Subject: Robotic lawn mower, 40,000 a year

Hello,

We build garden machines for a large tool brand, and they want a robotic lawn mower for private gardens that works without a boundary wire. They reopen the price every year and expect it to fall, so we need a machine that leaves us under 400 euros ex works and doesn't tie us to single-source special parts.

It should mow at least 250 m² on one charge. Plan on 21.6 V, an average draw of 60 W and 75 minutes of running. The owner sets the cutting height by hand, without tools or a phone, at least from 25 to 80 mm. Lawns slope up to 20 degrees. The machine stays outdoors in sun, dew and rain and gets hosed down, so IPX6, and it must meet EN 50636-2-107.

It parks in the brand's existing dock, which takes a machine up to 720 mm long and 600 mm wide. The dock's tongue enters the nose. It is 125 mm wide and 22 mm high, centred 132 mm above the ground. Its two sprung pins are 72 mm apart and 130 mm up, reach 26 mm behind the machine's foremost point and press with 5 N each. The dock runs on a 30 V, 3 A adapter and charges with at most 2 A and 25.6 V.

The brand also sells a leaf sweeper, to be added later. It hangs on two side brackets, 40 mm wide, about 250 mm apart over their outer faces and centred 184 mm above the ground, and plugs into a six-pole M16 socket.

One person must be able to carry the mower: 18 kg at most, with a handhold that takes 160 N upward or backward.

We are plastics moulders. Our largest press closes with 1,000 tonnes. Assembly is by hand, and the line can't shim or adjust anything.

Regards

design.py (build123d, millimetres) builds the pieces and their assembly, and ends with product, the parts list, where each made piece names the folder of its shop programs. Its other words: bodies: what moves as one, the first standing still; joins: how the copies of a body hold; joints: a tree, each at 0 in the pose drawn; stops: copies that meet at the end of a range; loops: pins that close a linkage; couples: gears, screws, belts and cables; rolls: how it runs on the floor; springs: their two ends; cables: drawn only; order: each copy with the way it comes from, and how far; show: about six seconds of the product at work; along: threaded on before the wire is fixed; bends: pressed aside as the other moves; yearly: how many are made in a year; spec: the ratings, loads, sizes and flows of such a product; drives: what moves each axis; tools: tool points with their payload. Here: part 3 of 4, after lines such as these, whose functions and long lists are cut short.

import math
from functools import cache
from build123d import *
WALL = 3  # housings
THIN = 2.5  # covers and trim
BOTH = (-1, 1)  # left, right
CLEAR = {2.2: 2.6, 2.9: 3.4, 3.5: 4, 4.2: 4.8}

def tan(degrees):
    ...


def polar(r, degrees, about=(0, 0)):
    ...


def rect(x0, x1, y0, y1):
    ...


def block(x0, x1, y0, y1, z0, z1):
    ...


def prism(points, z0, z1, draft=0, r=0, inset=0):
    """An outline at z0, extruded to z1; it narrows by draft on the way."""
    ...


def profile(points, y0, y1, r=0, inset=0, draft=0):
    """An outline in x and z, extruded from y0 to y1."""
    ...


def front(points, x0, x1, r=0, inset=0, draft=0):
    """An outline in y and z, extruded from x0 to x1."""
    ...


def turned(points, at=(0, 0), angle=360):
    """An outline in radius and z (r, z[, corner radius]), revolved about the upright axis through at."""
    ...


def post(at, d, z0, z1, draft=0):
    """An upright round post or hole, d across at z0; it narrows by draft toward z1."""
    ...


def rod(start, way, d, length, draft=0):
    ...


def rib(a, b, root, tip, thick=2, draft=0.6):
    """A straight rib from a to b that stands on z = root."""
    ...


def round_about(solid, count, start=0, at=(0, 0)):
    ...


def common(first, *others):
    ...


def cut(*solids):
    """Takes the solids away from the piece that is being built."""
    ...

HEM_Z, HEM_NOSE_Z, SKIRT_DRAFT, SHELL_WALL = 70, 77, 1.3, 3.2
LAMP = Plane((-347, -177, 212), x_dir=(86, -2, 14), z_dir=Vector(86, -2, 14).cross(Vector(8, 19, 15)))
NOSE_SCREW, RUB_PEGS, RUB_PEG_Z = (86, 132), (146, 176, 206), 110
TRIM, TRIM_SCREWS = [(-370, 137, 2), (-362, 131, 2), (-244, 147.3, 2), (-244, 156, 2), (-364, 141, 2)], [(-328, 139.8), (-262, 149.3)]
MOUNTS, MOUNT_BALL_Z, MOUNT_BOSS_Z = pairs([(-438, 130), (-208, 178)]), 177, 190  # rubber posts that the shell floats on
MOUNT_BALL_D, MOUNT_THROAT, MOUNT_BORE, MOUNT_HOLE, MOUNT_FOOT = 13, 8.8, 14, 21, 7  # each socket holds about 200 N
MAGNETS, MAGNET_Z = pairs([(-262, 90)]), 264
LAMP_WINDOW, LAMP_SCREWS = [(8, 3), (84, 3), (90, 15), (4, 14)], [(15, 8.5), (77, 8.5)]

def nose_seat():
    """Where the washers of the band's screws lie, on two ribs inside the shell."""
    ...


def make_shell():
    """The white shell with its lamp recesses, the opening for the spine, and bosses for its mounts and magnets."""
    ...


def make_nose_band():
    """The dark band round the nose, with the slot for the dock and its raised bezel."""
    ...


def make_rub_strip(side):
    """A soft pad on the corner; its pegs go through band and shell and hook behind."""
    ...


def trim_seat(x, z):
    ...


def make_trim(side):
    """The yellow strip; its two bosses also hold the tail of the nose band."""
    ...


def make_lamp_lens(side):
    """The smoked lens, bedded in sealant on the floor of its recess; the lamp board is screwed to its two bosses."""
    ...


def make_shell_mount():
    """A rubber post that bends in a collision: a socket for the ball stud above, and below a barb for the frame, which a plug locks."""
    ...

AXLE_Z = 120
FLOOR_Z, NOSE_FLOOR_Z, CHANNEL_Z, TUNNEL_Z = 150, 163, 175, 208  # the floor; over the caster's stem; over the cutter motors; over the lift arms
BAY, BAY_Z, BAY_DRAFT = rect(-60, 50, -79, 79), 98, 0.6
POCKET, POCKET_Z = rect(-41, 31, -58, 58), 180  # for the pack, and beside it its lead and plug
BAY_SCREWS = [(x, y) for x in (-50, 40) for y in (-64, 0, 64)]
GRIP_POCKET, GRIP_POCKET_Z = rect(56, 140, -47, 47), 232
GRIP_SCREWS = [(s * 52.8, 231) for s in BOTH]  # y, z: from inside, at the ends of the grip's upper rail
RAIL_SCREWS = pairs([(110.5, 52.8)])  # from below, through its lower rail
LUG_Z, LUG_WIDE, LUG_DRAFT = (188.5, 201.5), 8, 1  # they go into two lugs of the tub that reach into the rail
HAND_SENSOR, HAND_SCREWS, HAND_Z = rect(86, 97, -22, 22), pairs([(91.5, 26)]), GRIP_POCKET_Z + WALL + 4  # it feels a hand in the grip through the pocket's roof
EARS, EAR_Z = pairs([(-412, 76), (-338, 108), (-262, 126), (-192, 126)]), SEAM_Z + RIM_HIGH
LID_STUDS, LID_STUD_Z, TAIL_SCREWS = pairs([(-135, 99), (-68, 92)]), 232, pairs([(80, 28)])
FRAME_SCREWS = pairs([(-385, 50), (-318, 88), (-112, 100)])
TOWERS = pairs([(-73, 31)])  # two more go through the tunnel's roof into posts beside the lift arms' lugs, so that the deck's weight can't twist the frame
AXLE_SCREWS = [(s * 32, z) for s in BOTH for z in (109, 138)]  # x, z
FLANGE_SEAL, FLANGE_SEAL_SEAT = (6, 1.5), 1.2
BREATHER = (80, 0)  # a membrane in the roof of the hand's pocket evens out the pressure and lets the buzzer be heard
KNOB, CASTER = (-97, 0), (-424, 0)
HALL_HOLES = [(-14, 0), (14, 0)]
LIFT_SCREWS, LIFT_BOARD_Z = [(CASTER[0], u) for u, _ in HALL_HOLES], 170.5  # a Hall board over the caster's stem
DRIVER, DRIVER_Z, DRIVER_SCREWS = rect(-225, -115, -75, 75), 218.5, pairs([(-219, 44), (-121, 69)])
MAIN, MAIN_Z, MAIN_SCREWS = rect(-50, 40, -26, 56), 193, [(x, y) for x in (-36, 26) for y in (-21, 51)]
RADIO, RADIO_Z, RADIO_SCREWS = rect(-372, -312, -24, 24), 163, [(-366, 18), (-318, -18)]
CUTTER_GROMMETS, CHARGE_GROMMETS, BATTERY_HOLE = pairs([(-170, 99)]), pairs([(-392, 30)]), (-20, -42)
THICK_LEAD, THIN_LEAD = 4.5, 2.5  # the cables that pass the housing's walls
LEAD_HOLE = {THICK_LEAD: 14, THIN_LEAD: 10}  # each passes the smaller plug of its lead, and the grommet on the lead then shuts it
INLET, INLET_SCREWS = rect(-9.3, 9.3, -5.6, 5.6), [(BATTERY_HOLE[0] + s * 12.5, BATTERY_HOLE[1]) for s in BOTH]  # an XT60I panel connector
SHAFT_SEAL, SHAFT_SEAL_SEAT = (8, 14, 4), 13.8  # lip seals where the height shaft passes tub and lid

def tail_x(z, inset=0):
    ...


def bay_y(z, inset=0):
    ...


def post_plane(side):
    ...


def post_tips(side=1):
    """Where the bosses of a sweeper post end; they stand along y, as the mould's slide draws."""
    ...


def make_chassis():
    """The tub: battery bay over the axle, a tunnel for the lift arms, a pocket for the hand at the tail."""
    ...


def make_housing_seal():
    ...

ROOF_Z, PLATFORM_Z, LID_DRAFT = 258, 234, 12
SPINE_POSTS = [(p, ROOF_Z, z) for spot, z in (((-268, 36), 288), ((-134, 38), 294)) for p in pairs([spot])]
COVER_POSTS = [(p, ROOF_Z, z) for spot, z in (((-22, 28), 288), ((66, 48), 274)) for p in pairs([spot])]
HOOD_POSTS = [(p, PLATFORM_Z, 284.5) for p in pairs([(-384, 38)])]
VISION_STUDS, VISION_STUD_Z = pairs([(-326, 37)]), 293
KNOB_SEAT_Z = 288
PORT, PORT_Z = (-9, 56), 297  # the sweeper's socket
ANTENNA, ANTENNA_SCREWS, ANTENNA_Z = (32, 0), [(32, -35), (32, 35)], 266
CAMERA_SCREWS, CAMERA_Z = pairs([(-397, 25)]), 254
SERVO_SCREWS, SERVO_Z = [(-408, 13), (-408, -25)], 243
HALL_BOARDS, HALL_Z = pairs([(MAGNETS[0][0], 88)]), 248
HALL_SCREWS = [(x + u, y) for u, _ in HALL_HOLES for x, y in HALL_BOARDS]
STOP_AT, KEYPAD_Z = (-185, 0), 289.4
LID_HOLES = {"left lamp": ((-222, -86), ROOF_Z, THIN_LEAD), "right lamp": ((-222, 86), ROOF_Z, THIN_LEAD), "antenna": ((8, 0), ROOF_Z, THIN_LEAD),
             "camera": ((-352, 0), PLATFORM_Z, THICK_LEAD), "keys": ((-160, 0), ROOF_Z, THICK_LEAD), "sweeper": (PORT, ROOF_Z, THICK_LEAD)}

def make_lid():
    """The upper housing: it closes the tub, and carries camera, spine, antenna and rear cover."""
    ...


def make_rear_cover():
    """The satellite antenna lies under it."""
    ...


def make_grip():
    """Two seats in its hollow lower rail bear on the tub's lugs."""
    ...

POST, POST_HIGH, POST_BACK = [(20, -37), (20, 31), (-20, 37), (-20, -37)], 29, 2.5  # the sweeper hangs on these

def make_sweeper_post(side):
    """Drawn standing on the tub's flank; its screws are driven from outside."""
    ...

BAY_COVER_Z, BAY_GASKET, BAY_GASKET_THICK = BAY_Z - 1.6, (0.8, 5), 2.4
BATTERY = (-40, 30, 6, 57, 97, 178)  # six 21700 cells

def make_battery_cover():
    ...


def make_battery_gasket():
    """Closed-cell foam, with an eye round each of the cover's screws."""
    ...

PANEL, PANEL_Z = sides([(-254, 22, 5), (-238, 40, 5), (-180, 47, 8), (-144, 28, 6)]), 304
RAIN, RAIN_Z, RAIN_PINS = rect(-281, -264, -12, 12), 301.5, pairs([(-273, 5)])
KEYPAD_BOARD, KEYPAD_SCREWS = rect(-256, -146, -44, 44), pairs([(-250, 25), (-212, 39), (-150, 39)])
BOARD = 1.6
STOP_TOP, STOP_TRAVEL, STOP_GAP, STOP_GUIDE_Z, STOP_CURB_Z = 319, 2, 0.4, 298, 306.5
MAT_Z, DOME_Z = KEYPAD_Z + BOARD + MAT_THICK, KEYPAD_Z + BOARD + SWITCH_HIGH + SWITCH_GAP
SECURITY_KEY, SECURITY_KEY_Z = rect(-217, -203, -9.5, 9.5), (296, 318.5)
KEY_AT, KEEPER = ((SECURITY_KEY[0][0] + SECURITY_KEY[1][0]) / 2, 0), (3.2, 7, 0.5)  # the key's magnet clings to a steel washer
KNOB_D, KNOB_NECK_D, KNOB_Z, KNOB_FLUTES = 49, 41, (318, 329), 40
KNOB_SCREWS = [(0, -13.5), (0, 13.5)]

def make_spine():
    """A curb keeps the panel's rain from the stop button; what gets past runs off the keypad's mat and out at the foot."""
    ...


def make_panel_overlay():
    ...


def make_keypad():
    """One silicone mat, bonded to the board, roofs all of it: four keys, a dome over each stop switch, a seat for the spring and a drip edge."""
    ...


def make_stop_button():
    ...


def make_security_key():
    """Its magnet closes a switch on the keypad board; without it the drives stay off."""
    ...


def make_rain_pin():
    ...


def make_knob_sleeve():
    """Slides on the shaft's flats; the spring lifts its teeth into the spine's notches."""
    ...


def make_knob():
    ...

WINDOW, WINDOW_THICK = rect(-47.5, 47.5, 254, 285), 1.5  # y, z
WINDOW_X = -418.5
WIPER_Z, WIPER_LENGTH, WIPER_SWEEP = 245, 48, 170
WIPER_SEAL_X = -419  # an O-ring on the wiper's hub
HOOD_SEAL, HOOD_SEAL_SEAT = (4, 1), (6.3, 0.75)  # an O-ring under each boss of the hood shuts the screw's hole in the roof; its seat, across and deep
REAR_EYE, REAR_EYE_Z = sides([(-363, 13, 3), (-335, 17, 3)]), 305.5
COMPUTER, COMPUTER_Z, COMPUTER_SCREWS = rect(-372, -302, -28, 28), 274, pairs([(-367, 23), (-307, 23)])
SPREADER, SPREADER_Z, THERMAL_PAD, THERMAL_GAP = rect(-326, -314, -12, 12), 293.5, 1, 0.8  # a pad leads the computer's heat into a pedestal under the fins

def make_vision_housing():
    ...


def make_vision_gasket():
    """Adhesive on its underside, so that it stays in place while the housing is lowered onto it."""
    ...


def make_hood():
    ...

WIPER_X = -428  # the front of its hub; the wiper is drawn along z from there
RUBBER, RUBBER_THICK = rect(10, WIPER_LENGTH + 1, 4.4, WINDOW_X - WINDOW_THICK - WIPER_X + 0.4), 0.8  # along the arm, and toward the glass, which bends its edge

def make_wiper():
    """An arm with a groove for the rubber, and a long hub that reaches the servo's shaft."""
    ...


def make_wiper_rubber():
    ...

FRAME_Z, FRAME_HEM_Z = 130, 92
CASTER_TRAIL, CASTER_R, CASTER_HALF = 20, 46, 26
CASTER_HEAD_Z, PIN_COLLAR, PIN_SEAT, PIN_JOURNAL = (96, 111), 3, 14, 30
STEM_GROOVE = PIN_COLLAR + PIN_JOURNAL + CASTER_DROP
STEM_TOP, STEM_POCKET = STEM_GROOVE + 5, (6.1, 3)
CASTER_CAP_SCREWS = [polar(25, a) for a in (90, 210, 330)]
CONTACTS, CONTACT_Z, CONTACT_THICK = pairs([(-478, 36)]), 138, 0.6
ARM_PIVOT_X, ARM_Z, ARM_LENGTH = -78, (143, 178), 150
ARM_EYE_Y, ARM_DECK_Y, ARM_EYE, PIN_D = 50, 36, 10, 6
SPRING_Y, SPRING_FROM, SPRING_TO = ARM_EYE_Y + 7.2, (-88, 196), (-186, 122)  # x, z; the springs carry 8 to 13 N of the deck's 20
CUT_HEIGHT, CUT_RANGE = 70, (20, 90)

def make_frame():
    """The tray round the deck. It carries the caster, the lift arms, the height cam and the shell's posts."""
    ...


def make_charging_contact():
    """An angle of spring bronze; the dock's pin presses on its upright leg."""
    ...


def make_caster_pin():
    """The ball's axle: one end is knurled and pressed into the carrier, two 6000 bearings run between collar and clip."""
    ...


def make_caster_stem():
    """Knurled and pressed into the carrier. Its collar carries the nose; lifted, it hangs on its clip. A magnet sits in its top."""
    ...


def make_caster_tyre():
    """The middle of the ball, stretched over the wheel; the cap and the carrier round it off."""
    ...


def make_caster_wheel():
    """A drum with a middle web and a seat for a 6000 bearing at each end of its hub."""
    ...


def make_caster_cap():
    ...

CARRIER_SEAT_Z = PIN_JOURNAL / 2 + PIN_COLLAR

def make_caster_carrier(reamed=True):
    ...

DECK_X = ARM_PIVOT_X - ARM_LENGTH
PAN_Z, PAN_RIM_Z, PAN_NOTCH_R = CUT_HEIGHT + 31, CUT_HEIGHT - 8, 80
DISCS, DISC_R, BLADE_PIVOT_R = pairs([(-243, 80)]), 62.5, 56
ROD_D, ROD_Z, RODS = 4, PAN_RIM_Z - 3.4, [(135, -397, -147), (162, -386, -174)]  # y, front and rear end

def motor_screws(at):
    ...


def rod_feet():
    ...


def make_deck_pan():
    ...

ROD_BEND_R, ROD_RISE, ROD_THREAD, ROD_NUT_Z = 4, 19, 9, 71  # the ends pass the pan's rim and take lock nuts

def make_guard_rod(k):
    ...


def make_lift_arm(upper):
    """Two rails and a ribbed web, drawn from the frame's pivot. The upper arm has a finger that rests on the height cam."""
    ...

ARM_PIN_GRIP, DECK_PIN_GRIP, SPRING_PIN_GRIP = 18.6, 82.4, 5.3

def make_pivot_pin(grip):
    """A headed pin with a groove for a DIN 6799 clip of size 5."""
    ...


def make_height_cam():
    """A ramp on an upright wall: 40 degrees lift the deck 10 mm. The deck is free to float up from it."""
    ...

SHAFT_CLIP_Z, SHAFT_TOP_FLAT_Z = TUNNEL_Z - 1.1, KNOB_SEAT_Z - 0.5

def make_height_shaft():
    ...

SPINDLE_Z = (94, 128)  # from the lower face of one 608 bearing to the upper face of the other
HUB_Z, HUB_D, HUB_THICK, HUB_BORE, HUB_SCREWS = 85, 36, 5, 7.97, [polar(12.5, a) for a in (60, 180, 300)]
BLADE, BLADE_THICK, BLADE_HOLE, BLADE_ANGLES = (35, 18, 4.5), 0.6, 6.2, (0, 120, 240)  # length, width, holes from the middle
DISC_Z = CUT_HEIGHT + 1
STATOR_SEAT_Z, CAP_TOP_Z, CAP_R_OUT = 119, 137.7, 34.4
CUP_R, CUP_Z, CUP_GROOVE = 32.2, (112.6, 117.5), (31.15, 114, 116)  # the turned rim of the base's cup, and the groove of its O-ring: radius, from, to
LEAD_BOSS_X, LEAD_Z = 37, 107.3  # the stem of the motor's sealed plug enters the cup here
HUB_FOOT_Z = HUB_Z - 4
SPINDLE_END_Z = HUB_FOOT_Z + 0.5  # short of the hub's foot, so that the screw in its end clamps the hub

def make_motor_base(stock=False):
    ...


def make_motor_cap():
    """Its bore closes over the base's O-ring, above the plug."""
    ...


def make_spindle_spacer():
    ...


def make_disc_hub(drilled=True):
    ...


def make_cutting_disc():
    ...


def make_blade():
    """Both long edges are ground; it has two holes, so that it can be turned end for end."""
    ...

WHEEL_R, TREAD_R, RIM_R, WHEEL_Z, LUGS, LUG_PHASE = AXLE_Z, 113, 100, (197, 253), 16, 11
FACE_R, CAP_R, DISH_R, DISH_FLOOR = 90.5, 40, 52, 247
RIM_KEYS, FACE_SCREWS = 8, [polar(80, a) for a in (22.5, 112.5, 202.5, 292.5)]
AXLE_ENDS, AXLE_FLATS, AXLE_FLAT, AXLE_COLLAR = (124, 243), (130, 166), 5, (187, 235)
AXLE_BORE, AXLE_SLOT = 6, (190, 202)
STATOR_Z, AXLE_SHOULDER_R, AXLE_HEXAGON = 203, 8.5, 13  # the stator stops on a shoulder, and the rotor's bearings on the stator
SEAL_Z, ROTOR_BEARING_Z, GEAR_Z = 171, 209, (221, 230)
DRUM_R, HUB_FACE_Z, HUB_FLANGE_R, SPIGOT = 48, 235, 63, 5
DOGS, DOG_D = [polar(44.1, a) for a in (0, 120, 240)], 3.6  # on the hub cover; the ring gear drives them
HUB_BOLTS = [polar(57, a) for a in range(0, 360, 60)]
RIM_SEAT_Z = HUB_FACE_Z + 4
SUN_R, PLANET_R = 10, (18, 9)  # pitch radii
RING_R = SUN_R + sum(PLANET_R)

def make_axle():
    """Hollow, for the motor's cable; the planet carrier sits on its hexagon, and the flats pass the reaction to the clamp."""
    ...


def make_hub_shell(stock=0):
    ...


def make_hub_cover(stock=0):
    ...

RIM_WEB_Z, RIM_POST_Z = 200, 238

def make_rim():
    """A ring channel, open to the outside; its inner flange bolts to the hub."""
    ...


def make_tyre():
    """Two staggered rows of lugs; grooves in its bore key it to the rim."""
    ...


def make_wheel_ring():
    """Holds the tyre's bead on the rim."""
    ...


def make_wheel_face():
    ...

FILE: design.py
def make_wheel_cap():
    z, floor = WHEEL_Z[1] - 1, DISH_FLOOR
    with BuildPart() as cap:
        add(turned([(0, z), (CAP_R - 4.8, z), (CAP_R - 4.5, z - 0.5), (CAP_R - 3.7, z - 0.5), (CAP_R - 3.4, z), (CAP_R - 0.2, z, 1.8), (CAP_R, floor), (CAP_R - 6.2, floor), (CAP_R - 6.2, floor - 2),
                    (CAP_R - 8, floor - 2), (CAP_R - 8.2, floor + 1), (CAP_R - 10, z - 2.2), (0, z - 2.2)]))
    return cap.part


# The axle housing and its clamp stand on the right; the left ones are the same, turned half round
BARREL = [(23, 76), (23, 112), (19.5, 116), (19.5, 140), (15, 146), (15, 166)]  # radius, y
CLAMP_SCREWS, CLAMP_GAP = [(s * x, y) for s in BOTH for x, y in ((27, 124), (21, 157))], 0.5
LEDGE = [(-38, 80), (38, 80), (35, 132, 6), (27, 167, 5), (-27, 167, 5), (-35, 132, 6)]
FLANGE_THICK, AXLE_LEAD_HOLE = 5, 17
AXLE_SEATS = ((AXLE_FLATS[0] + 0.2, AXLE_FLATS[0] + 5), (AXLE_FLATS[1] - 5, AXLE_FLATS[1] - 0.1))


def along_axle(solid):
    return solid.rotate(Axis.X, -90).translate((0, 0, AXLE_Z))


def barrel(inset):
    line = [(r - inset, y - (inset * 0.4 if 0 < k < 5 else 0)) for k, (r, y) in enumerate(BARREL)]
    return along_axle(turned([(0, line[0][1]), *line[:-1], (line[-1][0], line[-1][1] + 1 - 1.5 * inset), (0, line[-1][1] + 1 - 1.5 * inset)]))


def axle_seats(way):
    """Two cross walls with a notch, and between them a saddle that grips the axle's flat; way is 1 above the axle, -1 below."""
    walls = [rib((-25, (a + b) / 2), (25, (a + b) / 2), AXLE_Z + way * 20, AXLE_Z, b - a, 0.6) for a, b in AXLE_SEATS]
    saddle = rib((0, AXLE_SEATS[0][0] + 2), (0, AXLE_SEATS[1][1] - 2), AXLE_Z + way * 20, AXLE_Z + way * AXLE_FLAT, 7.4, 1)
    return [common(wall, barrel(1.5)) for wall in (*walls, saddle)], prism(rect(-6.3, 6.3, 126, 170), AXLE_Z - way, AXLE_Z + way * AXLE_FLAT, 2)


def beyond_barrel():
    """Housing and clamp end at the axle's shoulder, drafted both ways from its middle."""
    y = AXLE_FLATS[1] - 0.1
    return front([(y - 30 * tan(1.5), AXLE_Z - 30), (y, AXLE_Z), (y - 30 * tan(1.5), AXLE_Z + 30), (y + 9, AXLE_Z + 30), (y + 9, AXLE_Z - 30)], -50, 50)


def beside_bay(out):
    return front([(bay_y(90) + out, 90), (bay_y(170) + out, 170), (0, 170), (0, 90)], -70, 70)


def flange_y(z):
    return bay_y(AXLE_Z) + FLANGE_THICK - abs(z - AXLE_Z) * tan(1.6)


def make_axle_housing(holes=True):
    walls, notch = axle_seats(1)
    flange = common(profile([(-39.5, 101, 5), (39.5, 101, 5), (40, AXLE_Z), (39.3, 147, 7), (-39.3, 147, 7), (-40, AXLE_Z)], 70, 90), front([(70, 100), *((flange_y(z), z) for z in (100, AXLE_Z, 148)), (70, 148)], -50, 50))
    with BuildPart() as housing:
        add([barrel(0), prism(LEDGE, AXLE_Z, AXLE_Z + 3.5, 3), *(post(p, 11.5, AXLE_Z, AXLE_Z + 11, 3) for p in CLAMP_SCREWS)])
        add(common(rib((0, 80), (0, 160), AXLE_Z, 147, 4.5, 1.5), front([(70, 147), (112, 146), (160, 134), (160, 100), (70, 100)], -9, 9)))
        cut(barrel(3), block(-60, 60, 60, 180, 80, AXLE_Z))
        add([flange, *walls, common(barrel(1.5), front([(80, AXLE_Z), (flange_y(AXLE_Z), AXLE_Z), (flange_y(AXLE_Z) + 1, 143), (80, 143)], -30, 30))])
        cut(notch, beside_bay(0), beyond_barrel(), *(post(p, 3.9, AXLE_Z, AXLE_Z + 9, 3) for p in CLAMP_SCREWS))
        if holes:
            cut(*(post(p, 5, AXLE_Z - 1, AXLE_Z + 12) for p in CLAMP_SCREWS), *(rod((x, 70, z), (0, 1, 0), d, 16) for x, z, d in [*((x, z, 5.5) for x, z in AXLE_SCREWS), (0, AXLE_Z, AXLE_LEAD_HOLE)]))
            cut(*(rod((x, flange_y(z) + 1, z), (0, -1, 0), 13.2, 5, 45) for x, z in AXLE_SCREWS))
    return housing.part


def make_axle_clamp():
    walls, notch = axle_seats(-1)
    top = AXLE_Z - CLAMP_GAP
    ribs = [along_axle(turned([(r - 1, y - 1.4), (r + 3.5, y - 1), (r + 3.5, y + 1), (r - 1, y + 1.4)])) for r, y in ((23, 98), (23, 109), (19.5, 135), (15, 149))]
    with BuildPart() as clamp:
        add([barrel(0), prism(LEDGE, top, top - 4, 2), *ribs])
        cut(barrel(3))
        add(walls)
        cut(notch, beyond_barrel(), block(-60, 60, 60, 180, top, 160), front([(60, 80), (92, 80), (91, 125), (60, 125)], -60, 60), *(post(p, 5.5, top + 1, top - 5, -2) for p in CLAMP_SCREWS))
    return clamp.part


NUT_PLATE, NUT_PLATE_THICK, NUT_PLATE_HOLE = rect(-39, 39, 102.2, 145), 5, 20


def make_nut_plate():
    """Spreads the axle's load over the inside of the tub."""
    with BuildPart() as plate:
        add(prism(NUT_PLATE, 0, NUT_PLATE_THICK, r=4))
        cut(*(post(p, 5, -1, 6) for p in AXLE_SCREWS), post((0, AXLE_Z), NUT_PLATE_HOLE, -1, 6))
    return plate.part


# ---------------------------------------------------------------- circuit boards (bare), springs and bought parts

HALL_BOARD = rect(-19, 19, -7, 7)
LAMP_BOARD, LAMP_HOLES = rect(2, 92, -8, 8), [(u, 0) for u, _ in LAMP_SCREWS]
# The middle of each board's keyed sockets
DRIVER_SOCKETS = {"battery": (-123, -42), "link": (-122, 24), "charger": (-218, 0), "thermistor": (-122, 3), "hand": (-122, 42), "lift": (-205, -48),
                  **{f"{side} {what}": (x, s * y) for side, s in (("left", -1), ("right", 1)) for what, x, y in (("wheel", -143, 66), ("cutter", -180, 66), ("lamp", -212, 68), ("bump", -219, 25))}}
MAIN_SOCKETS = {"link": (-44, 24), "keypad": (-44, -4), "vision": (-20, 50), "radio": (-20, -20), "sweeper": (6, 50)}
KEYPAD_SOCKETS, HALL_SOCKET, LAMP_SOCKET, SOCKET_HIGH = {"main": (-160, 0), "rain": (-250, 0)}, (0, 0), (58, 0), 6
KNOB_SPRING = (18, 1.2, KNOB_Z[0] - KNOB_SEAT_Z)  # outside, wire, fitted length
STOP_SPRING = (14, 0.9, STOP_TOP - 2 - MAT_Z)
BEARINGS = {"608": (8, 12.5, 22, 7), "6000": (10, 15.1, 26, 8), "6001": (12, 17.1, 28, 8), "6802": (15, 17.9, 24, 5)}
CLIPS = {5: (11, 0.7), 7: (14, 0.9), 8: (16, 1)}


def make_board(shape, holes, d):
    with BuildPart() as board:
        add(prism(shape, 0, BOARD, r=2))
        cut(*(post(p, d, -1, 3) for p in holes))
    return board.part


def make_ring(bore, outside, height):
    with BuildPart() as ring:
        Cylinder(outside / 2, height, align=(Align.CENTER, Align.CENTER, Align.MIN))
        Cylinder(bore / 2, height, align=(Align.CENTER, Align.CENTER, Align.MIN), mode=Mode.SUBTRACT)
    return ring.part


def make_spring(outside, wire, length):
    return make_ring(outside - 2 * wire, outside, length)


def make_bearing(size):
    bore, split, outside, width = BEARINGS[size]
    return make_ring(bore, split, width), make_ring(split + 0.4, outside, width)


def make_clip(size):
    outside, thick = CLIPS[size]
    with BuildPart() as clip:
        add(make_ring(size, outside, thick))
        cut(block(0, 10, -size * 0.41, size * 0.41, -1, 2))
    return clip.part


def make_o_ring(bore, cord):
    with BuildPart() as ring:
        Torus((bore + cord) / 2, cord / 2)
    return ring.part


def make_tapping_screw(d, length):
    head, high = d * 0.95, d * 0.83
    with BuildPart() as screw:
        add(turned([(0, -length), (d * 0.1, -length), (d / 2, 0.8 * d - length), (d / 2, 0), (head, 0), (head, high * 0.55), (head * 0.65, high), (0, high)]))
        cut(block(-d / 2, d / 2, -d / 9, d / 9, high / 2, high), block(-d / 9, d / 9, -d / 2, d / 2, high / 2, high))
    return screw.part


def hexagon(across, z0, z1):
    return prism([polar(across / math.sqrt(3), a) for a in range(0, 360, 60)], z0, z1)


def make_socket_screw(d, length, kind):
    r = d / 2
    head = {"cap": [(r, 0), (0.85 * d, 0), (0.85 * d, d), (0, d)], "sunk": [(r, -0.62 * d), (1.12 * d, 0), (0, 0)],
            "flanged": [(r, 0), (1.175 * d, 0), (1.175 * d, 0.2 * d), (0.85 * d, 0.2 * d), (0.5 * d, 0.55 * d), (0, 0.55 * d)]}[kind]
    with BuildPart() as screw:
        add(turned([(0, -length), (r, -length), *head]))
        cut(hexagon(0.62 * d, head[-1][1] - 0.4 * d, head[-1][1]))
    return screw.part


BLADE_WASHER = 0.5
BLADE_SHOULDER = DISC_Z - CUT_HEIGHT + BLADE_WASHER


def make_blade_screw():
    with BuildPart() as screw:
        add(turned([(0, -8), (2, -8), (2, -BLADE_SHOULDER), (3, -BLADE_SHOULDER), (3, 0), (5, 0), (5, 0.7), (2.5, 2.4), (0, 2.4)]))
        cut(hexagon(2.5, 0.6, 2.4))
    return screw.part


def make_lock_nut():
    with BuildPart() as nut:
        add([hexagon(7, 0, 3.2), post((0, 0), 6.6, 3.2, 5)])
        cut(post((0, 0), ROD_D, 0, 5))
    return nut.part


def make_insert():
    with BuildPart() as insert:
        add(turned([(2, 0), (2.5, 0), (2.5, -8), (2, -8)]))
    return insert.part


def make_ball_stud():
    drop = MOUNT_BOSS_Z - MOUNT_BALL_Z
    with BuildPart() as ball:
        add([turned([(0, -11), (0.5, -11), (2.4, -8), (2.4, 0), (4, 0), (4, drop), (0, drop)]), hexagon(13, 0, 3), Solid.make_sphere(MOUNT_BALL_D / 2, Plane((0, 0, drop)))])
    return ball.part


def make_mount_plug():
    r = MOUNT_BORE / 2
    with BuildPart() as plug_:
        add(turned([(0, -1.5), (r + 2, -1.5), (r + 2, 0), (r + 0.25, 0), (r + 0.25, 8), (r - 0.5, 9.5), (r - 1.5, 9.5), (r - 1.5, 0), (0, 0)]))
    return plug_.part


def make_grommet(lead, hole):
    """It closes tight round its cable; its tapered lip snaps through the wall, which squeezes waist and lips."""
    r = hole / 2
    waist = round(r + 0.13 * (r - lead / 2), 2)
    with BuildPart() as grommet:
        add(turned([(lead / 2, -1.5), (r - 0.2, -1.5), (waist + 0.3, -0.3), (waist + 0.3, 0.35), (waist, 0.35), (waist, WALL - 0.35), (r + 2, WALL - 0.35), (r + 2, WALL + 1.5), (lead / 2, WALL + 1.5)]))
    return grommet.part


def make_magnet():
    with BuildPart() as magnet:
        add(post((0, 0), 6, 0, 3))
    return magnet.part


def make_breather():
    with BuildPart() as vent:
        add([make_grommet(5, 10), post((0, 0), 6, WALL + 0.6, WALL + 0.9)])
    return vent.part


def make_deck_spring():
    """An extension spring with side loops, along z from one anchor pin to the other."""
    length, eye = math.dist(SPRING_FROM, SPRING_TO), 3.9
    with BuildPart() as spring:
        add(make_ring(10, 12, length - 15).translate((0, 5.4, 7.5)))
        add([Solid.make_torus(eye, 0.5, Plane((0, 0, z), z_dir=(0, 1, 0))) for z in (eye - 3.55, length - eye + 3.55)])
        add([rod((0, 0, z), (0, 0, way), 0.9, 5) for z, way in ((2 * eye - 3.55, 1), (length - 2 * eye + 3.55, -1))])
    return spring.part


def make_hub_stator():
    with BuildPart() as stator:
        add(turned([(7.52, STATOR_Z), (13, STATOR_Z), (13, 204), (20, 204), (20, 201), (37, 201), (37, 211), (20, 211), (20, 207), (8.8, 207), (8.8, ROTOR_BEARING_Z), (7.52, ROTOR_BEARING_Z)]))
        add(round_about(prism(rect(22, 34, -3.2, 3.2), 198, 213.5, r=2.5), 18))
    return stator.part


def make_hub_rotor():
    """Its two bearings stand between a lip and the sun gear's flange."""
    z = ROTOR_BEARING_Z
    with BuildPart() as rotor:
        add(turned([(37.5, 200), (43, 200), (43, z + 9), (15, z + 9), (15, z + 11.5), (11.995, z + 11.5), (11.995, z), (11, z), (11, z - 1), (15, z - 1), (15, z + 6), (37.5, z + 6)]))
        cut(block(-14.6, 14.6, -2.53, 2.53, z + 9.6, z + 12))  # for the sun gear's lugs, which stay 0.5 off its floor
    return rotor.part


def make_reducer():
    """Sun, carrier with three stepped planets, and ring."""
    z0, z1 = GEAR_Z
    with BuildPart() as sun:
        add(turned([(7.8, z0 - 1.6), (10.5, z0 - 1.6), (10.5, z0 - 2), (12.01, z0 - 2), (12.01, z0 - 0.4), (SUN_R - 0.1, z0 - 0.4), (SUN_R - 0.1, z0 + 5), (7.8, z0 + 5)]))
        add([block(s * 11, s * 14.4, -2.5, 2.5, z0 - 1.9, z0 - 0.4) for s in BOTH])
    with BuildPart() as carrier:
        add(turned([(0, z1), (34, z1), (34, z1 + 3), (11, z1 + 3), (11, AXLE_COLLAR[1] - 0.4), (8.5, AXLE_COLLAR[1] - 0.4), (8.5, AXLE_COLLAR[1]), (0, AXLE_COLLAR[1])]))
        cut(hexagon(AXLE_HEXAGON + 0.03, z1, AXLE_COLLAR[1]))
        add(round_about(turned([(0, z0 + 1.2), (PLANET_R[0] - 0.1, z0 + 1.2), (PLANET_R[0] - 0.1, z0 + 4.8), (PLANET_R[1] - 0.1, z0 + 4.8), (PLANET_R[1] - 0.1, z1 - 0.4), (3, z1 - 0.4), (3, z1 + 1), (0, z1 + 1)], (SUN_R + PLANET_R[0], 0)), 3))
    with BuildPart() as ring:
        add(turned([(SUN_R + 1, z0), (DRUM_R - 0.02, z0), (DRUM_R - 0.02, z1), (RING_R + 0.1, z1), (RING_R + 0.1, z0 + 5.2), (46.5, z0 + 5.2), (46.5, z0 + 0.8), (SUN_R + 1, z0 + 0.8)]))
        cut(*(post(p, DOG_D + 0.2, z1 - 3, z1) for p in DOGS))
    return sun.part, carrier.part, ring.part


def make_cutter_stator():
    with BuildPart() as stator:
        add(turned([(14.02, STATOR_SEAT_Z), (15.8, STATOR_SEAT_Z), (15.8, 112), (24, 112), (24, 127), (14.02, 127)]))
        add(round_about(prism(rect(16.5, 22.5, -3.2, 3.2), 108.5, 130, r=2), 12))
    return stator.part


def make_cutter_rotor():
    top = SPINDLE_Z[1]
    with BuildPart() as rotor:
        add(turned([(0, SPINDLE_END_Z), (4, SPINDLE_END_Z), (4, top), (6, top), (6, top + 4), (24.5, top + 4), (24.5, 111), (28, 111), (28, top + 7, 2), (0, top + 7)]))
        cut(post((0, 0), 4, SPINDLE_END_Z, SPINDLE_END_Z + 10))
    return rotor.part


def make_battery():
    x0, x1, y0, y1, z0, z1 = BATTERY
    with BuildPart() as pack:
        add(prism(rect(x0, x1, y0, y1), z0, z1, r=6))
    return pack.part


def make_battery_pad():
    with BuildPart() as pad:
        add(prism(rect(-25, 15, 16, 46), BATTERY[5], BATTERY[5] + 3, r=3))
    return pad.part


def make_battery_connector():
    """The panel half, drawn from the face that it is screwed to, and the half on the pack's lead."""
    nose = rect(-6.8, 6.8, -3.2, 3.2)
    with BuildPart() as inlet:
        add([prism(rect(-17, 17, -8, 8), -3, 0, r=3), prism(INLET, 0, 11, r=1)])
        cut(prism(nose, -4, 5, r=1.5), *(post((x - BATTERY_HOLE[0], 0), 3.2, -4, 1) for x, _ in INLET_SCREWS))
    with BuildPart() as lead_end:
        add([prism(rect(-7.8, 7.8, -4.1, 4.1), -12, -3, r=1.5), prism(nose, -3, 4.5, r=1.5, inset=-0.02)])
    return inlet.part, lead_end.part


WHEEL_PLUG_Z, PLUG_SQUEEZE = (AXLE_ENDS[0] - 26, AXLE_ENDS[0] + 8), 0.35


def make_motor_plug():
    """Both halves, mated. The stem of one seals the bore of the axle or the motor base; its bare wires go in first, and are soldered to the stator."""
    (z0, z1), end = WHEEL_PLUG_Z, AXLE_ENDS[0]
    with BuildPart() as pair:
        add(turned([(0, z0), (3.5, z0), (5.8, z0 + 6), (5.8, end), (AXLE_BORE / 2 + PLUG_SQUEEZE, end), (AXLE_BORE / 2 + PLUG_SQUEEZE, z1 - 1), (AXLE_BORE / 2 - 0.2, z1), (THICK_LEAD / 2, z1), (THICK_LEAD / 2, end), (0, end)]))
    return pair.part


def make_radio():
    with BuildPart() as radio:
        add([make_board(RADIO, RADIO_SCREWS, 3.2), block(-358, -336, -20, 12, BOARD, 4.6), block(-332, -316, -8, 16, BOARD, 4.2)])
    return radio.part


def make_antenna():
    with BuildPart() as antenna:
        add([post(ANTENNA, 80, 0, 1.2), turned([(0, 1), (27, 1), (26, 13, 3), (0, 13)], ANTENNA)])
        cut(*(post(p, 3.2, -1, 2) for p in ANTENNA_SCREWS))
    return antenna.part


def make_computer():
    with BuildPart() as computer:
        add([make_board(COMPUTER, COMPUTER_SCREWS, 3.2), block(-358, -318, -17, 17, BOARD, 5), prism(SPREADER, 4, SPREADER_Z - COMPUTER_Z)])
    return computer.part


def make_thermal_pad():
    with BuildPart() as pad:
        add(prism(SPREADER, 0, THERMAL_PAD))
    return pad.part


def make_hand_sensor():
    (x, y), roof = HAND_SCREWS[1], GRIP_POCKET_Z + WALL
    with BuildPart() as sensor:
        add([prism(HAND_SENSOR, roof + 0.1, HAND_Z + 1.5, r=2), prism(rect(x - 3, x + 3, -y - 3, y + 3), HAND_Z, HAND_Z + 1.5, r=2)])
        cut(*(post(p, CLEAR[2.2], HAND_Z - 1, HAND_Z + 2) for p in HAND_SCREWS))
    return sensor.part


def make_stereo_camera():
    with BuildPart() as camera:
        add([block(-412, -403, -43, 43, CAMERA_Z + 4, 281), block(-408, -393, -30, 30, CAMERA_Z, CAMERA_Z + 1.6), block(-408, -403, -20, 20, CAMERA_Z, CAMERA_Z + 5)])
        add([rod((-411, s * 34, 269), (-1, 0, 0), 15, 4.5) for s in BOTH] + [block(-414.5, -411, -23, 23, 262, 276)])
        cut(*(post(p, 3.2, CAMERA_Z - 1, CAMERA_Z + 2) for p in CAMERA_SCREWS))
    return camera.part


def make_rear_camera():
    with BuildPart() as camera:
        add([rod((-334, 0, REAR_EYE_Z), (-1, 0, 0), 7.9, 5), block(-344, -338.2, -5, 5, REAR_EYE_Z - 5, REAR_EYE_Z + 4.5)])
    return camera.part


def make_window():
    with BuildPart() as glass:
        add(front(WINDOW, WINDOW_X, WINDOW_X - WINDOW_THICK, 4))
    return glass.part


def make_servo():
    """Its case, and its output shaft."""
    x = WIPER_X + 15.2
    with BuildPart() as case:
        add([block(x, x + 19, -20, 8, WIPER_Z - 6, WIPER_Z + 6), *(prism(rect(a - 3.5, a + 3.5, *sorted((0, b + math.copysign(3, b)))), SERVO_Z, SERVO_Z + 1.5, r=2) for a, b in SERVO_SCREWS)])
        cut(rod((x, 0, WIPER_Z), (1, 0, 0), 4, 6), *(post(p, CLEAR[2.2], SERVO_Z - 1, SERVO_Z + 2) for p in SERVO_SCREWS))
    with BuildPart() as shaft:
        add([post((0, 0), 3.9, 15, 21), common(post((0, 0), 3.9, 12, 15), block(-3, 3, -1.45, 1.45, 11, 16))])
        cut(post((0, 0), 2, 12, 19))
    return case.part, shaft.part


def make_socket():
    """The sweeper's socket under its screw cap."""
    with BuildPart() as socket:
        add(turned([(0, -16), (8, -16), (8, 0), (11.5, 0), (11.5, 2.5), (9, 2.5), (9, 7), (12, 7), (12, 14, 1.5), (0, 14)]))
        cut(*round_about(post((13.2, 0), 5, 6, 16), 6))
    return socket.part


def make_socket_nut():
    with BuildPart() as nut:
        add(hexagon(20, 0, 3))
        cut(post((0, 0), 16, -1, 4))
    return nut.part


def aimed(point, way):
    """A place whose z points that way: a screw's head lies on this side of the point."""
    return Location(Plane(point, z_dir=way))


def down(spots, z):
    return [Location((*p[:2], z)) for p in spots]


def up(spots, z):
    return [aimed((*p[:2], z), (0, 0, -1)) for p in spots]


WHEELS = [Location((0, 0, AXLE_Z), (90, 0, 0)), Location((0, 0, AXLE_Z), (-90, 0, 0))]
HANDS = [Location((0, 0, 0), (0, 0, 180)), Location()]
POSTS = [Location(post_plane(s)) for s in BOTH]
SPINDLES = down(DISCS, 0)
DISC_PLACES = [Location((*p, 0), (0, 0, 60 * (p[1] < 0))) for p in DISCS]
BLADE_PLACES = [disc * Rot(0, 0, a) * Pos(BLADE_PIVOT_R, 0, CUT_HEIGHT) for disc in DISC_PLACES for a in BLADE_ANGLES]
BALL = (CASTER[0] - CASTER_TRAIL, 0, CASTER_R)
BALL_LEFT, BALL_RIGHT = Location(BALL, (90, 0, 0)), Location(BALL, (-90, 0, 0))
STEM, CASTER_PIN = Location((*CASTER, CASTER_HEAD_Z[1])), BALL_RIGHT * Pos(0, 0, -CARRIER_SEAT_Z)
LIFT_BOARD = Location((*CASTER, LIFT_BOARD_Z + BOARD), (180, 0, 90))
CUTTER_PLUGS = [aimed((x + LEAD_BOSS_X + AXLE_ENDS[0], y, LEAD_Z), (-1, 0, 0)) for x, y in DISCS]
LAMPS = [Location(Plane((LAMP.origin.X, -s * LAMP.origin.Y, LAMP.origin.Z), *((v.X, -s * v.Y, v.Z) for v in (LAMP.x_dir, LAMP.z_dir)))) for s in BOTH]
LAMP_BOARDS = [lamp * Pos(0, -s * LAMP_SCREWS[0][1], -SHELL_WALL - BOARD) for s, lamp in zip(BOTH, LAMPS)]
NOSE_WASHERS = [aimed((nose_seat(), s * NOSE_SCREW[0], NOSE_SCREW[1]), (1, 0, 0)) for s in BOTH]
TRIM_WASHERS = [aimed((x, s * trim_seat(x, z), z), (0, -s, 0)) for s in BOTH for x, z in TRIM_SCREWS]
SPRING_PINS = [Location((x, s * (SPRING_Y - 2), z), (90 * s, 0, 0)) for x, z in (SPRING_FROM, SPRING_TO) for s in BOTH]
ARM_PINS = [Location((ARM_PIVOT_X, s * (ARM_EYE_Y + ARM_PIN_GRIP / 2), z), (-90 * s, 0, 0)) for z in ARM_Z for s in BOTH]
DECK_PINS = [Location((DECK_X, -DECK_PIN_GRIP / 2, z), (90, 0, 0)) for z in ARM_Z]
SPRING_EYE_Y = SPRING_Y + 2.7
SPRING_WAY = (SPRING_TO[0] - SPRING_FROM[0], 0, SPRING_TO[1] - SPRING_FROM[1])
WIPER = Location(Plane((WIPER_X, 0, WIPER_Z), x_dir=(0, -1, 0), z_dir=(1, 0, 0)))
NUT_PLATES = [hand * Pos(0, bay_y(0, WALL), 0) * Rot(90 - BAY_DRAFT, 0, 0) for hand in HANDS]

if __name__ == "__main__":
    tapping = {size: make_tapping_screw(*size) for size in ((2.2, 6.5), (2.9, 6.5), (2.9, 9.5), (3.5, 9.5), (3.5, 13), (3.5, 16), (4.2, 13), (4.2, 16))}
    bearing = {size: make_bearing(size) for size in BEARINGS}
    clip = {size: make_clip(size) for size in CLIPS}
    sun, carrier, ring_gear = make_reducer()
    servo, servo_shaft = make_servo()
    inlet, battery_plug = make_battery_connector()
    magnet = make_magnet()
    in_lid = {name: Pos(*p, z - WALL) for name, (p, z, _) in LID_HOLES.items()}
    lower_arm, upper_arm, here = make_lift_arm(False), make_lift_arm(True), Location()

    def at(places, piece):
        return [place * piece for place in places]

    def stacked(places, heights):
        return [place * Pos(0, 0, z) for place in places for z in heights]

    def on(places, spots):
        return [place * spot for place in places for spot in spots]

    wheel_bearings, rotor_bearings = stacked(WHEELS, (AXLE_COLLAR[0] - 8, AXLE_COLLAR[1])), stacked(WHEELS, (ROTOR_BEARING_Z, ROTOR_BEARING_Z + 5))
    caster_bearings, spindle_bearings = stacked([STEM, CASTER_PIN], (PIN_COLLAR, PIN_COLLAR + PIN_JOURNAL - 8)), stacked(SPINDLES, (SPINDLE_Z[0], SPINDLE_Z[1] - 7))

    assembly = Compound(children=[
        here * make_frame(),  # Frame-1
        here * make_chassis(),  # Chassis-1
        Pos(*BREATHER, GRIP_POCKET_Z) * make_breather(),  # Breather-1
        here * make_housing_seal(),  # Housing seal-1
        here * make_lid(),  # Lid-1
        here * make_rear_cover(),  # Rear cover-1
        here * make_grip(),  # Grip-1
        here * make_hand_sensor(),  # Hand sensor-1
        POSTS[0] * make_sweeper_post(-1),  # Left sweeper post-1
        POSTS[1] * make_sweeper_post(1),  # Right sweeper post-1
        here * make_battery_cover(),  # Battery cover-1
        Pos(0, 0, BAY_COVER_Z) * make_battery_gasket(),  # Battery gasket-1
        here * make_battery(),  # Battery-1
        here * make_battery_pad(),  # Battery pad-1
        Pos(*BATTERY_HOLE, POCKET_Z) * inlet,  # Battery inlet-1
        Pos(*BATTERY_HOLE, POCKET_Z) * battery_plug,  # Battery plug-1
        *at(up(INLET_SCREWS, POCKET_Z - 3), tapping[2.9, 9.5]),  # Inlet screw
        *at(down(FRAME_SCREWS, FLOOR_Z + WALL), tapping[4.2, 16]),  # Frame screw
        *at(down(TOWERS, TUNNEL_Z + WALL), tapping[4.2, 13]),  # Tower screw
        *at(down(EARS, EAR_Z + WALL), tapping[4.2, 13]),  # Lid screw
        *at(down(LID_STUDS, LID_STUD_Z + WALL) + up(TAIL_SCREWS, GRIP_POCKET_Z), tapping[4.2, 13]),  # Sealed lid screw
        *at(up(BAY_SCREWS, BAY_COVER_Z - WALL), tapping[4.2, 16]),  # Battery cover screw
        *at([aimed((tail_x(z, WALL) - 0.15, y, z), (-1, 0, 0)) for y, z in GRIP_SCREWS], tapping[3.5, 13]),  # Grip screw
        *at(up(RAIL_SCREWS, LUG_Z[0] - THIN), tapping[3.5, 13]),  # Rail screw
        *at([aimed(tip + Vector(0, s * POST_BACK, 0), (0, s, 0)) for s in BOTH for tip in post_tips(s)], tapping[4.2, 13]),  # Post screw
        *at([place for p, _, z in COVER_POSTS for place in up([p], z - THIN)], tapping[3.5, 9.5]),  # Rear cover screw
        Pos(*PORT, PORT_Z) * make_socket(),  # Sweeper socket-1
        Pos(*PORT, PORT_Z - THIN - 3) * make_socket_nut(),  # Socket nut-1
        *at(down(CUTTER_GROMMETS, FLOOR_Z) + [aimed((0, s * bay_y(AXLE_Z), AXLE_Z), (0, -s, 0)) for s in BOTH] + [in_lid[name] for name in ("camera", "keys", "sweeper")], make_grommet(THICK_LEAD, LEAD_HOLE[THICK_LEAD])),  # Large grommet
        *at(down(CHARGE_GROMMETS, FLOOR_Z) + [in_lid[name] for name in ("left lamp", "right lamp", "antenna")], make_grommet(THIN_LEAD, LEAD_HOLE[THIN_LEAD])),  # Small grommet

        Pos(0, 0, DRIVER_Z) * make_board(DRIVER, DRIVER_SCREWS, 3.2),  # Driver board-1
        Pos(0, 0, MAIN_Z) * make_board(MAIN, MAIN_SCREWS, 3.2),  # Main board-1
        Pos(0, 0, KEYPAD_Z) * make_board(KEYPAD_BOARD, KEYPAD_SCREWS, 3.2),  # Keypad board-1
        *at(down(HALL_BOARDS, HALL_Z - BOARD) + [LIFT_BOARD], make_board(HALL_BOARD, HALL_HOLES, 2.6)),  # Hall board
        *at(LAMP_BOARDS, make_board(LAMP_BOARD, LAMP_HOLES, 2.6)),  # Lamp board
        Pos(0, 0, RADIO_Z) * make_radio(),  # Radio module-1
        Pos(0, 0, ANTENNA_Z) * make_antenna(),  # Antenna-1
        *at(down(DRIVER_SCREWS, DRIVER_Z + BOARD) + down(MAIN_SCREWS, MAIN_Z + BOARD) + down(RADIO_SCREWS, RADIO_Z + BOARD) + down(ANTENNA_SCREWS, ANTENNA_Z + 1.2), tapping[2.9, 9.5]),  # Board screw
        *at(up(KEYPAD_SCREWS, KEYPAD_Z), tapping[2.9, 9.5]),  # Keypad screw
        *at(up(HALL_SCREWS, HALL_Z - BOARD) + on(LAMP_BOARDS, up(LAMP_HOLES, 0)) + down(SERVO_SCREWS, SERVO_Z + 1.5) + down(LIFT_SCREWS, LIFT_BOARD_Z + BOARD) + down(HAND_SCREWS, HAND_Z + 1.5), tapping[2.2, 6.5]),  # Small screw
        *at(down(CONTACTS, CONTACT_Z), make_charging_contact()),  # Charging contact
        *at(down(CONTACTS, CONTACT_Z + CONTACT_THICK), tapping[2.9, 6.5]),  # Contact screw

        here * make_spine(),  # Spine-1
        *at([place for p, _, z in SPINE_POSTS for place in up([p], z - THIN)], tapping[3.5, 9.5]),  # Spine screw
        Pos(0, 0, PANEL_Z) * make_panel_overlay(),  # Panel overlay-1
        here * make_keypad(),  # Keypad-1
        here * make_stop_button(),  # Stop button-1
        Pos(*STOP_AT, MAT_Z) * make_spring(*STOP_SPRING),  # Stop spring-1
        here * make_security_key(),  # Security key-1
        Pos(*KEY_AT, SECURITY_KEY_Z[0] - KEEPER[2]) * make_ring(*KEEPER),  # Key keeper-1
        *at(down(RAIN_PINS, RAIN_Z), make_rain_pin()),  # Rain electrode
        *at(down(MAGNETS, MAGNET_Z) + [Pos(*KEY_AT, SECURITY_KEY_Z[0]), STEM * Pos(0, 0, STEM_TOP - STEM_POCKET[1])], magnet),  # Magnet
        Pos(*KNOB) * make_knob(),  # Height knob-1
        Pos(*KNOB) * make_knob_sleeve(),  # Knob sleeve-1
        *at(on([Pos(*KNOB)], up(KNOB_SCREWS, KNOB_Z[0])), tapping[2.9, 9.5]),  # Knob screw
        Pos(*KNOB, KNOB_SEAT_Z) * make_spring(*KNOB_SPRING),  # Knob spring-1
        Pos(*KNOB) * make_height_shaft(),  # Height shaft-1
        Pos(*KNOB, SHAFT_CLIP_Z + 0.1) * clip[7],  # Shaft clip-1
        *at(stacked([Pos(*KNOB)], (TUNNEL_Z + WALL, KNOB_SEAT_Z - WALL - SHAFT_SEAL[2])), make_ring(*SHAFT_SEAL)),  # Shaft seal
        Pos(*KNOB) * make_height_cam(),  # Height cam-1

        here * make_vision_housing(),  # Vision housing-1
        Pos(0, 0, PLATFORM_Z) * make_vision_gasket(),  # Vision gasket-1
        *at([Pos(*p, z + THIN - HOOD_SEAL_SEAT[1] / 2) for p, _, z in HOOD_POSTS], make_o_ring(*HOOD_SEAL)),  # Hood seal
        here * make_hood(),  # Hood-1
        here * make_window(),  # Window-1
        here * make_stereo_camera(),  # Stereo camera-1
        here * make_rear_camera(),  # Rear camera-1
        Pos(0, 0, COMPUTER_Z) * make_computer(),  # Vision computer-1
        Pos(0, 0, SPREADER_Z) * make_thermal_pad(),  # Thermal pad-1
        *at(down(CAMERA_SCREWS, CAMERA_Z + 1.6) + up(COMPUTER_SCREWS, COMPUTER_Z), tapping[2.9, 9.5]),  # Camera screw
        *at(down(VISION_STUDS, VISION_STUD_Z + THIN) + [place for p, _, z in HOOD_POSTS for place in up([p], z - THIN)], tapping[3.5, 13]),  # Vision screw
        here * servo,  # Wiper servo-1
        WIPER * servo_shaft,  # Servo shaft-1
        WIPER * make_wiper(),  # Wiper-1
        WIPER * Pos(0, RUBBER_THICK / 2, 0) * Rot(90, 0, 0) * make_wiper_rubber(),  # Wiper rubber-1
        WIPER * Pos(0, 0, WIPER_SEAL_X - WIPER_X) * make_o_ring(7, 1),  # Wiper seal-1
        WIPER * Pos(0, 0, 6.5) * Rot(180, 0, 0) * make_socket_screw(2, 10, "cap"),  # Wiper screw-1

        here * make_shell(),  # Shell-1
        here * make_nose_band(),  # Nose band-1
        here * make_rub_strip(-1),  # Left rub strip-1
        here * make_rub_strip(1),  # Right rub strip-1
        here * make_trim(-1),  # Left trim-1
        here * make_trim(1),  # Right trim-1
        LAMPS[0] * make_lamp_lens(-1),  # Left lamp lens-1
        LAMPS[1] * make_lamp_lens(1),  # Right lamp lens-1
        *at(NOSE_WASHERS, make_ring(4.3, 9, 0.8)),  # Nose washer
        *at(stacked(NOSE_WASHERS, [0.8]), tapping[3.5, 9.5]),  # Nose screw
        *at(TRIM_WASHERS, make_ring(3.2, 7, 0.5)),  # Trim washer
        *at(stacked(TRIM_WASHERS, [0.5]), tapping[2.9, 6.5]),  # Trim screw
        *at(up(MOUNTS, MOUNT_BOSS_Z), make_ball_stud()),  # Ball stud
        *at(down(MOUNTS, FRAME_Z), make_shell_mount()),  # Shell mount
        *at(down(MOUNTS, FRAME_Z - MOUNT_FOOT), make_mount_plug()),  # Mount plug

        *at(HANDS, make_axle_housing()),  # Axle housing
        *at(HANDS, make_axle_clamp()),  # Axle clamp
        *at(on(HANDS, [aimed((x, bay_y(z) - FLANGE_SEAL_SEAT / 2, z), (0, 1, 0)) for x, z in AXLE_SCREWS]), make_o_ring(*FLANGE_SEAL)),  # Flange seal
        *at(NUT_PLATES, make_nut_plate()),  # Nut plate
        *at(on(HANDS, [aimed((x, flange_y(z), z), (0, 1, 0)) for x, z in AXLE_SCREWS]), make_socket_screw(5, 14, "sunk")),  # Axle screw
        *at(on(HANDS, up(CLAMP_SCREWS, AXLE_Z - CLAMP_GAP - 4)), make_socket_screw(5, 14, "cap")),  # Clamp screw
        *at(WHEELS, make_axle()),  # Axle
        *at(WHEELS, make_motor_plug()),  # Wheel plug
        *at(WHEELS, make_hub_stator()),  # Hub stator
        *at(WHEELS, make_hub_rotor()),  # Hub rotor
        *at(rotor_bearings, bearing["6802"][0]),  # Rotor bearing inner
        *at(rotor_bearings, bearing["6802"][1]),  # Rotor bearing outer
        *at(WHEELS, sun),  # Sun gear
        *at(WHEELS, carrier),  # Planet carrier
        *at(WHEELS, ring_gear),  # Ring gear
        *at(wheel_bearings, bearing["6001"][0]),  # Wheel bearing inner
        *at(wheel_bearings, bearing["6001"][1]),  # Wheel bearing outer
        *at(stacked(WHEELS, [SEAL_Z]), make_ring(12, 28, 7)),  # Lip seal
        *at(WHEELS, make_hub_shell()),  # Hub shell
        *at(WHEELS, make_hub_cover()),  # Hub cover
        *at(stacked(WHEELS, [HUB_FACE_Z - 2.2]), make_o_ring(93.3, 1.5)),  # Hub O-ring
        *at(WHEELS, make_rim()),  # Rim
        *at(WHEELS, make_tyre()),  # Tyre
        *at(on(WHEELS, down(HUB_BOLTS, RIM_SEAT_Z + 3)), make_socket_screw(4, 14, "flanged")),  # Wheel bolt
        *at(WHEELS, make_wheel_ring()),  # Wheel ring
        *at(WHEELS, make_wheel_face()),  # Wheel face
        *at(WHEELS, make_wheel_cap()),  # Wheel cap
        *at(on(WHEELS, up(FACE_SCREWS, RIM_POST_Z - THIN)), tapping[3.5, 13]),  # Face screw

        BALL_LEFT * make_caster_carrier(),  # Caster carrier-1
        STEM * make_caster_stem(),  # Caster stem-1
        CASTER_PIN * make_caster_pin(),  # Caster pin-1
        *at(caster_bearings, bearing["6000"][0]),  # Caster bearing inner
        *at(caster_bearings, bearing["6000"][1]),  # Caster bearing outer
        *at([STEM * Pos(0, 0, STEM_GROOVE), CASTER_PIN * Pos(0, 0, PIN_COLLAR + PIN_JOURNAL + 0.05)], clip[8]),  # Caster clip
        BALL_RIGHT * make_caster_wheel(),  # Caster wheel-1
        BALL_RIGHT * make_caster_tyre(),  # Caster tyre-1
        BALL_RIGHT * make_caster_cap(),  # Caster cap-1
        *at(on([BALL_RIGHT], down(CASTER_CAP_SCREWS, CASTER_HALF + 1.2)), tapping[2.9, 9.5]),  # Caster screw

        Pos(ARM_PIVOT_X, 0, ARM_Z[0]) * lower_arm,  # Lower arm-1
        Pos(ARM_PIVOT_X, 0, ARM_Z[1]) * upper_arm,  # Upper arm-1
        *at(ARM_PINS, make_pivot_pin(ARM_PIN_GRIP)),  # Arm pin
        *at(DECK_PINS, make_pivot_pin(DECK_PIN_GRIP)),  # Deck pin
        *at(SPRING_PINS, make_pivot_pin(SPRING_PIN_GRIP)),  # Spring pin
        *at([place for pins, grip in ((ARM_PINS, ARM_PIN_GRIP), (DECK_PINS, DECK_PIN_GRIP), (SPRING_PINS, SPRING_PIN_GRIP)) for place in stacked(pins, [-grip - 0.73])], clip[5]),  # Pin clip
        *at([Location(Plane((SPRING_FROM[0], s * SPRING_EYE_Y, SPRING_FROM[1]), x_dir=Vector(0, s, 0).cross(Vector(SPRING_WAY)), z_dir=SPRING_WAY)) for s in BOTH], make_deck_spring()),  # Deck spring
        here * make_deck_pan(),  # Deck pan-1
        *at([Pos(RODS[0][1], s * RODS[0][0], ROD_Z) for s in BOTH], make_guard_rod(0)),  # Inner guard rod
        *at([Pos(RODS[1][1], s * RODS[1][0], ROD_Z) for s in BOTH], make_guard_rod(1)),  # Outer guard rod
        *at(down(rod_feet(), ROD_NUT_Z), make_lock_nut()),  # Rod nut
        *at(SPINDLES, make_motor_base()),  # Motor base
        *at(SPINDLES, make_motor_cap()),  # Motor cap
        *at(stacked(SPINDLES, [sum(CUP_GROOVE[1:]) / 2]), make_o_ring(62, 1.5)),  # Motor O-ring
        *at(CUTTER_PLUGS, make_motor_plug()),  # Cutter plug
        *at(SPINDLES, make_cutter_stator()),  # Cutter stator
        *at(SPINDLES, make_cutter_rotor()),  # Cutter rotor
        *at(spindle_bearings, bearing["608"][0]),  # Spindle bearing inner
        *at(spindle_bearings, bearing["608"][1]),  # Spindle bearing outer
        *at(stacked(SPINDLES, [SPINDLE_Z[0] + 7]), make_spindle_spacer()),  # Spindle spacer
        *at(down([p for disc in DISCS for p in motor_screws(disc)], PAN_Z + 3 + THIN), tapping[3.5, 16]),  # Motor screw
        *at(DISC_PLACES, make_disc_hub()),  # Disc hub
        *at(DISC_PLACES, make_cutting_disc()),  # Cutting disc
        *at(on(DISC_PLACES, up(HUB_SCREWS, HUB_Z - 3)) + up(DISCS, HUB_FOOT_Z), make_socket_screw(4, 8, "flanged")),  # Disc screw
        *at(on(BLADE_PLACES, up([(0, 0)], DISC_Z - CUT_HEIGHT)), make_insert()),  # Blade insert
        *at(BLADE_PLACES, make_blade()),  # Blade
        *at(stacked(BLADE_PLACES, [-BLADE_WASHER]), make_ring(6.1, 12, BLADE_WASHER)),  # Blade washer
        *at(on(BLADE_PLACES, up([(0, 0)], -BLADE_WASHER)), make_blade_screw()),  # Blade screw
    ])


def n(piece, *numbers):
    """Names of copies."""
    return [f"{piece}-{k}" for k in numbers or (1,)]


def each(pieces, *numbers):
    return [name for piece in pieces.split(", ") for name in n(piece, *numbers)]


def upto(first, last):
    return range(first, last + 1)


def made(material, finish, *names, **more):
    return {name: {"folder": name.lower().replace(" ", "_"), "material": material, "finish": finish, **more} for name in names}


def bought(what, *names, **more):
    return {name: {"bought": what, **more} for name in names}


def thread(male, d, pitch, start, end):
    return {"male": male, "d": d, "pitch": pitch, "from": list(start), "to": list(end)}


def put(copies, way=None, travel=60, **more):
    return {"put": [copies] if isinstance(copies, str) else copies, **({"from": list(way), "travel": travel} if way else {}), **more}


def group(name, *steps):
    return {"group": name, "steps": list(steps)}


def bearing_rings(name, *numbers):
    return each(f"{name} bearing inner, {name} bearing outer", *numbers)


UP, DOWN, AHEAD, BEHIND = (0, 0, 1), (0, 0, -1), (-1, 0, 0), (1, 0, 0)
SIDES = (("left", 1, -1), ("right", 2, 1))
WHITE, BLACK, DARK, GREY = "#f1f1f1 plastic", "#1d1d1f plastic", "#2e2f31 plastic", "#c4c6c8 plastic"


def wheel_steps(side, k, s):
    out, inward = (0, s, 0), (0, -s, 0)
    return [group(f"{side} rotor", put(f"Hub rotor-{k}"), put(bearing_rings("Rotor", 2 * k - 1), out, 30), put(bearing_rings("Rotor", 2 * k), out, 30), put(f"Sun gear-{k}", out, 20)),
            group(f"{side} hub cover", put(f"Hub cover-{k}"), put(bearing_rings("Wheel", 2 * k), inward, 30), put(f"Hub O-ring-{k}", inward, 20)),
            group(f"{side} tyre", put(f"Rim-{k}"), put(f"Tyre-{k}", out, 70)),
            group(f"{side} face", put(f"Wheel face-{k}"), put(f"Wheel cap-{k}", out, 20)),
            group(f"{side} wheel", put(f"Hub shell-{k}"), put(bearing_rings("Wheel", 2 * k - 1), out, 70), put(f"Axle-{k}", out, 120), put(f"Lip seal-{k}", inward, 60), put(f"Wheel plug-{k}", inward, 20), put(f"Hub stator-{k}", out, 60),
                  put(f"@{side} rotor", out, 60), put(each("Planet carrier, Ring gear", k), out, 40), put(f"@{side} hub cover", out, 30), put(f"@{side} tyre", out, 70),
                  put(n("Wheel bolt", *upto(6 * k - 5, 6 * k)), out, 30), put(f"Wheel ring-{k}", out, 20), put(f"@{side} face", out, 30), put(n("Face screw", *upto(4 * k - 3, 4 * k)), inward, 60)),
            put(f"@{side} wheel", DOWN, 250), put(f"Axle clamp-{k}", DOWN, 130), put(n("Clamp screw", *upto(4 * k - 3, 4 * k)), DOWN, 130)]


def cutter_steps(side, k, s):
    three = upto(3 * k - 2, 3 * k)
    return [group(f"{side} cutter motor", put(f"Motor base-{k}"), put(f"Motor O-ring-{k}", UP, 20), put(f"Cutter plug-{k}", BEHIND, 20), put(f"Cutter stator-{k}", UP, 40), put(bearing_rings("Spindle", 2 * k), UP, 30),
                  put(f"Cutter rotor-{k}", UP, 70), put(f"Spindle spacer-{k}", DOWN, 45), put(bearing_rings("Spindle", 2 * k - 1), DOWN, 30), put(f"Disc hub-{k}", DOWN, 30), put(f"Disc screw-{6 + k}", DOWN, 30)),
            put(f"@{side} cutter motor", UP, 120), put(f"Motor cap-{k}", UP, 100), put(n("Motor screw", *three), UP, 100),
            group(f"{side} disc", put(f"Cutting disc-{k}"), put(n("Blade insert", *three), DOWN, 20), *(put(n(piece, *three), DOWN, 20) for piece in ("Blade", "Blade washer", "Blade screw"))),
            put(f"@{side} disc", DOWN, 60), put(n("Disc screw", *three), DOWN, 60)]


def flank_steps(side, k, s):
    out, inward = (0, s, 0), (0, -s, 0)
    return [put(f"Nut plate-{k}", UP, 160), put(f"Large grommet-{2 + k}", inward, 10), put(n("Flange seal", *upto(4 * k - 3, 4 * k)), out, 10),
            put(f"Axle housing-{k}", out, 60), put(n("Axle screw", *upto(4 * k - 3, 4 * k)), out, 110),
            put(f"{side.title()} sweeper post-1", out, 40), put(n("Post screw", 2 * k - 1, 2 * k), out, 40)]


def shell_steps(side, k, s):
    normal = list(Plane(LAMPS[k - 1]).z_dir)
    back = [-v for v in normal]
    return [put(f"{side.title()} rub strip-1", AHEAD, 150), put(f"{side.title()} trim-1", (0, s, 0), 30), *(put(n(f"Trim {what}", 2 * k - 1, 2 * k), path=[[0, -s * 20, 0], [0, 0, -100]]) for what in ("washer", "screw")),
            put(f"{side.title()} lamp lens-1", normal, 40), put(f"Lamp board-{k}", back, 200), put(n("Small screw", 3 + 2 * k, 4 + 2 * k), back, 200)]


ORDER = [
    put("Frame-1"), put(bearing_rings("Caster", 1), DOWN, 40), put(bearing_rings("Caster", 2), UP, 40),
    group("caster wheel", put("Caster wheel-1"), put("Caster tyre-1", (0, 1, 0), 60), put(bearing_rings("Caster", 3), (0, -1, 0), 40), put(bearing_rings("Caster", 4), (0, 1, 0), 40)),
    group("caster", put("Caster carrier-1"), put("Caster stem-1", UP, 30), put("Magnet-4", UP, 10), put("Caster pin-1", (0, 1, 0), 50), put("@caster wheel", (0, 1, 0), 70), put("Caster clip-2", path=[[-12, 0, 0], [0, 30, 0]]),
          put("Caster cap-1", (0, 1, 0), 30), put(n("Caster screw", 1, 2, 3), (0, 1, 0), 30)),
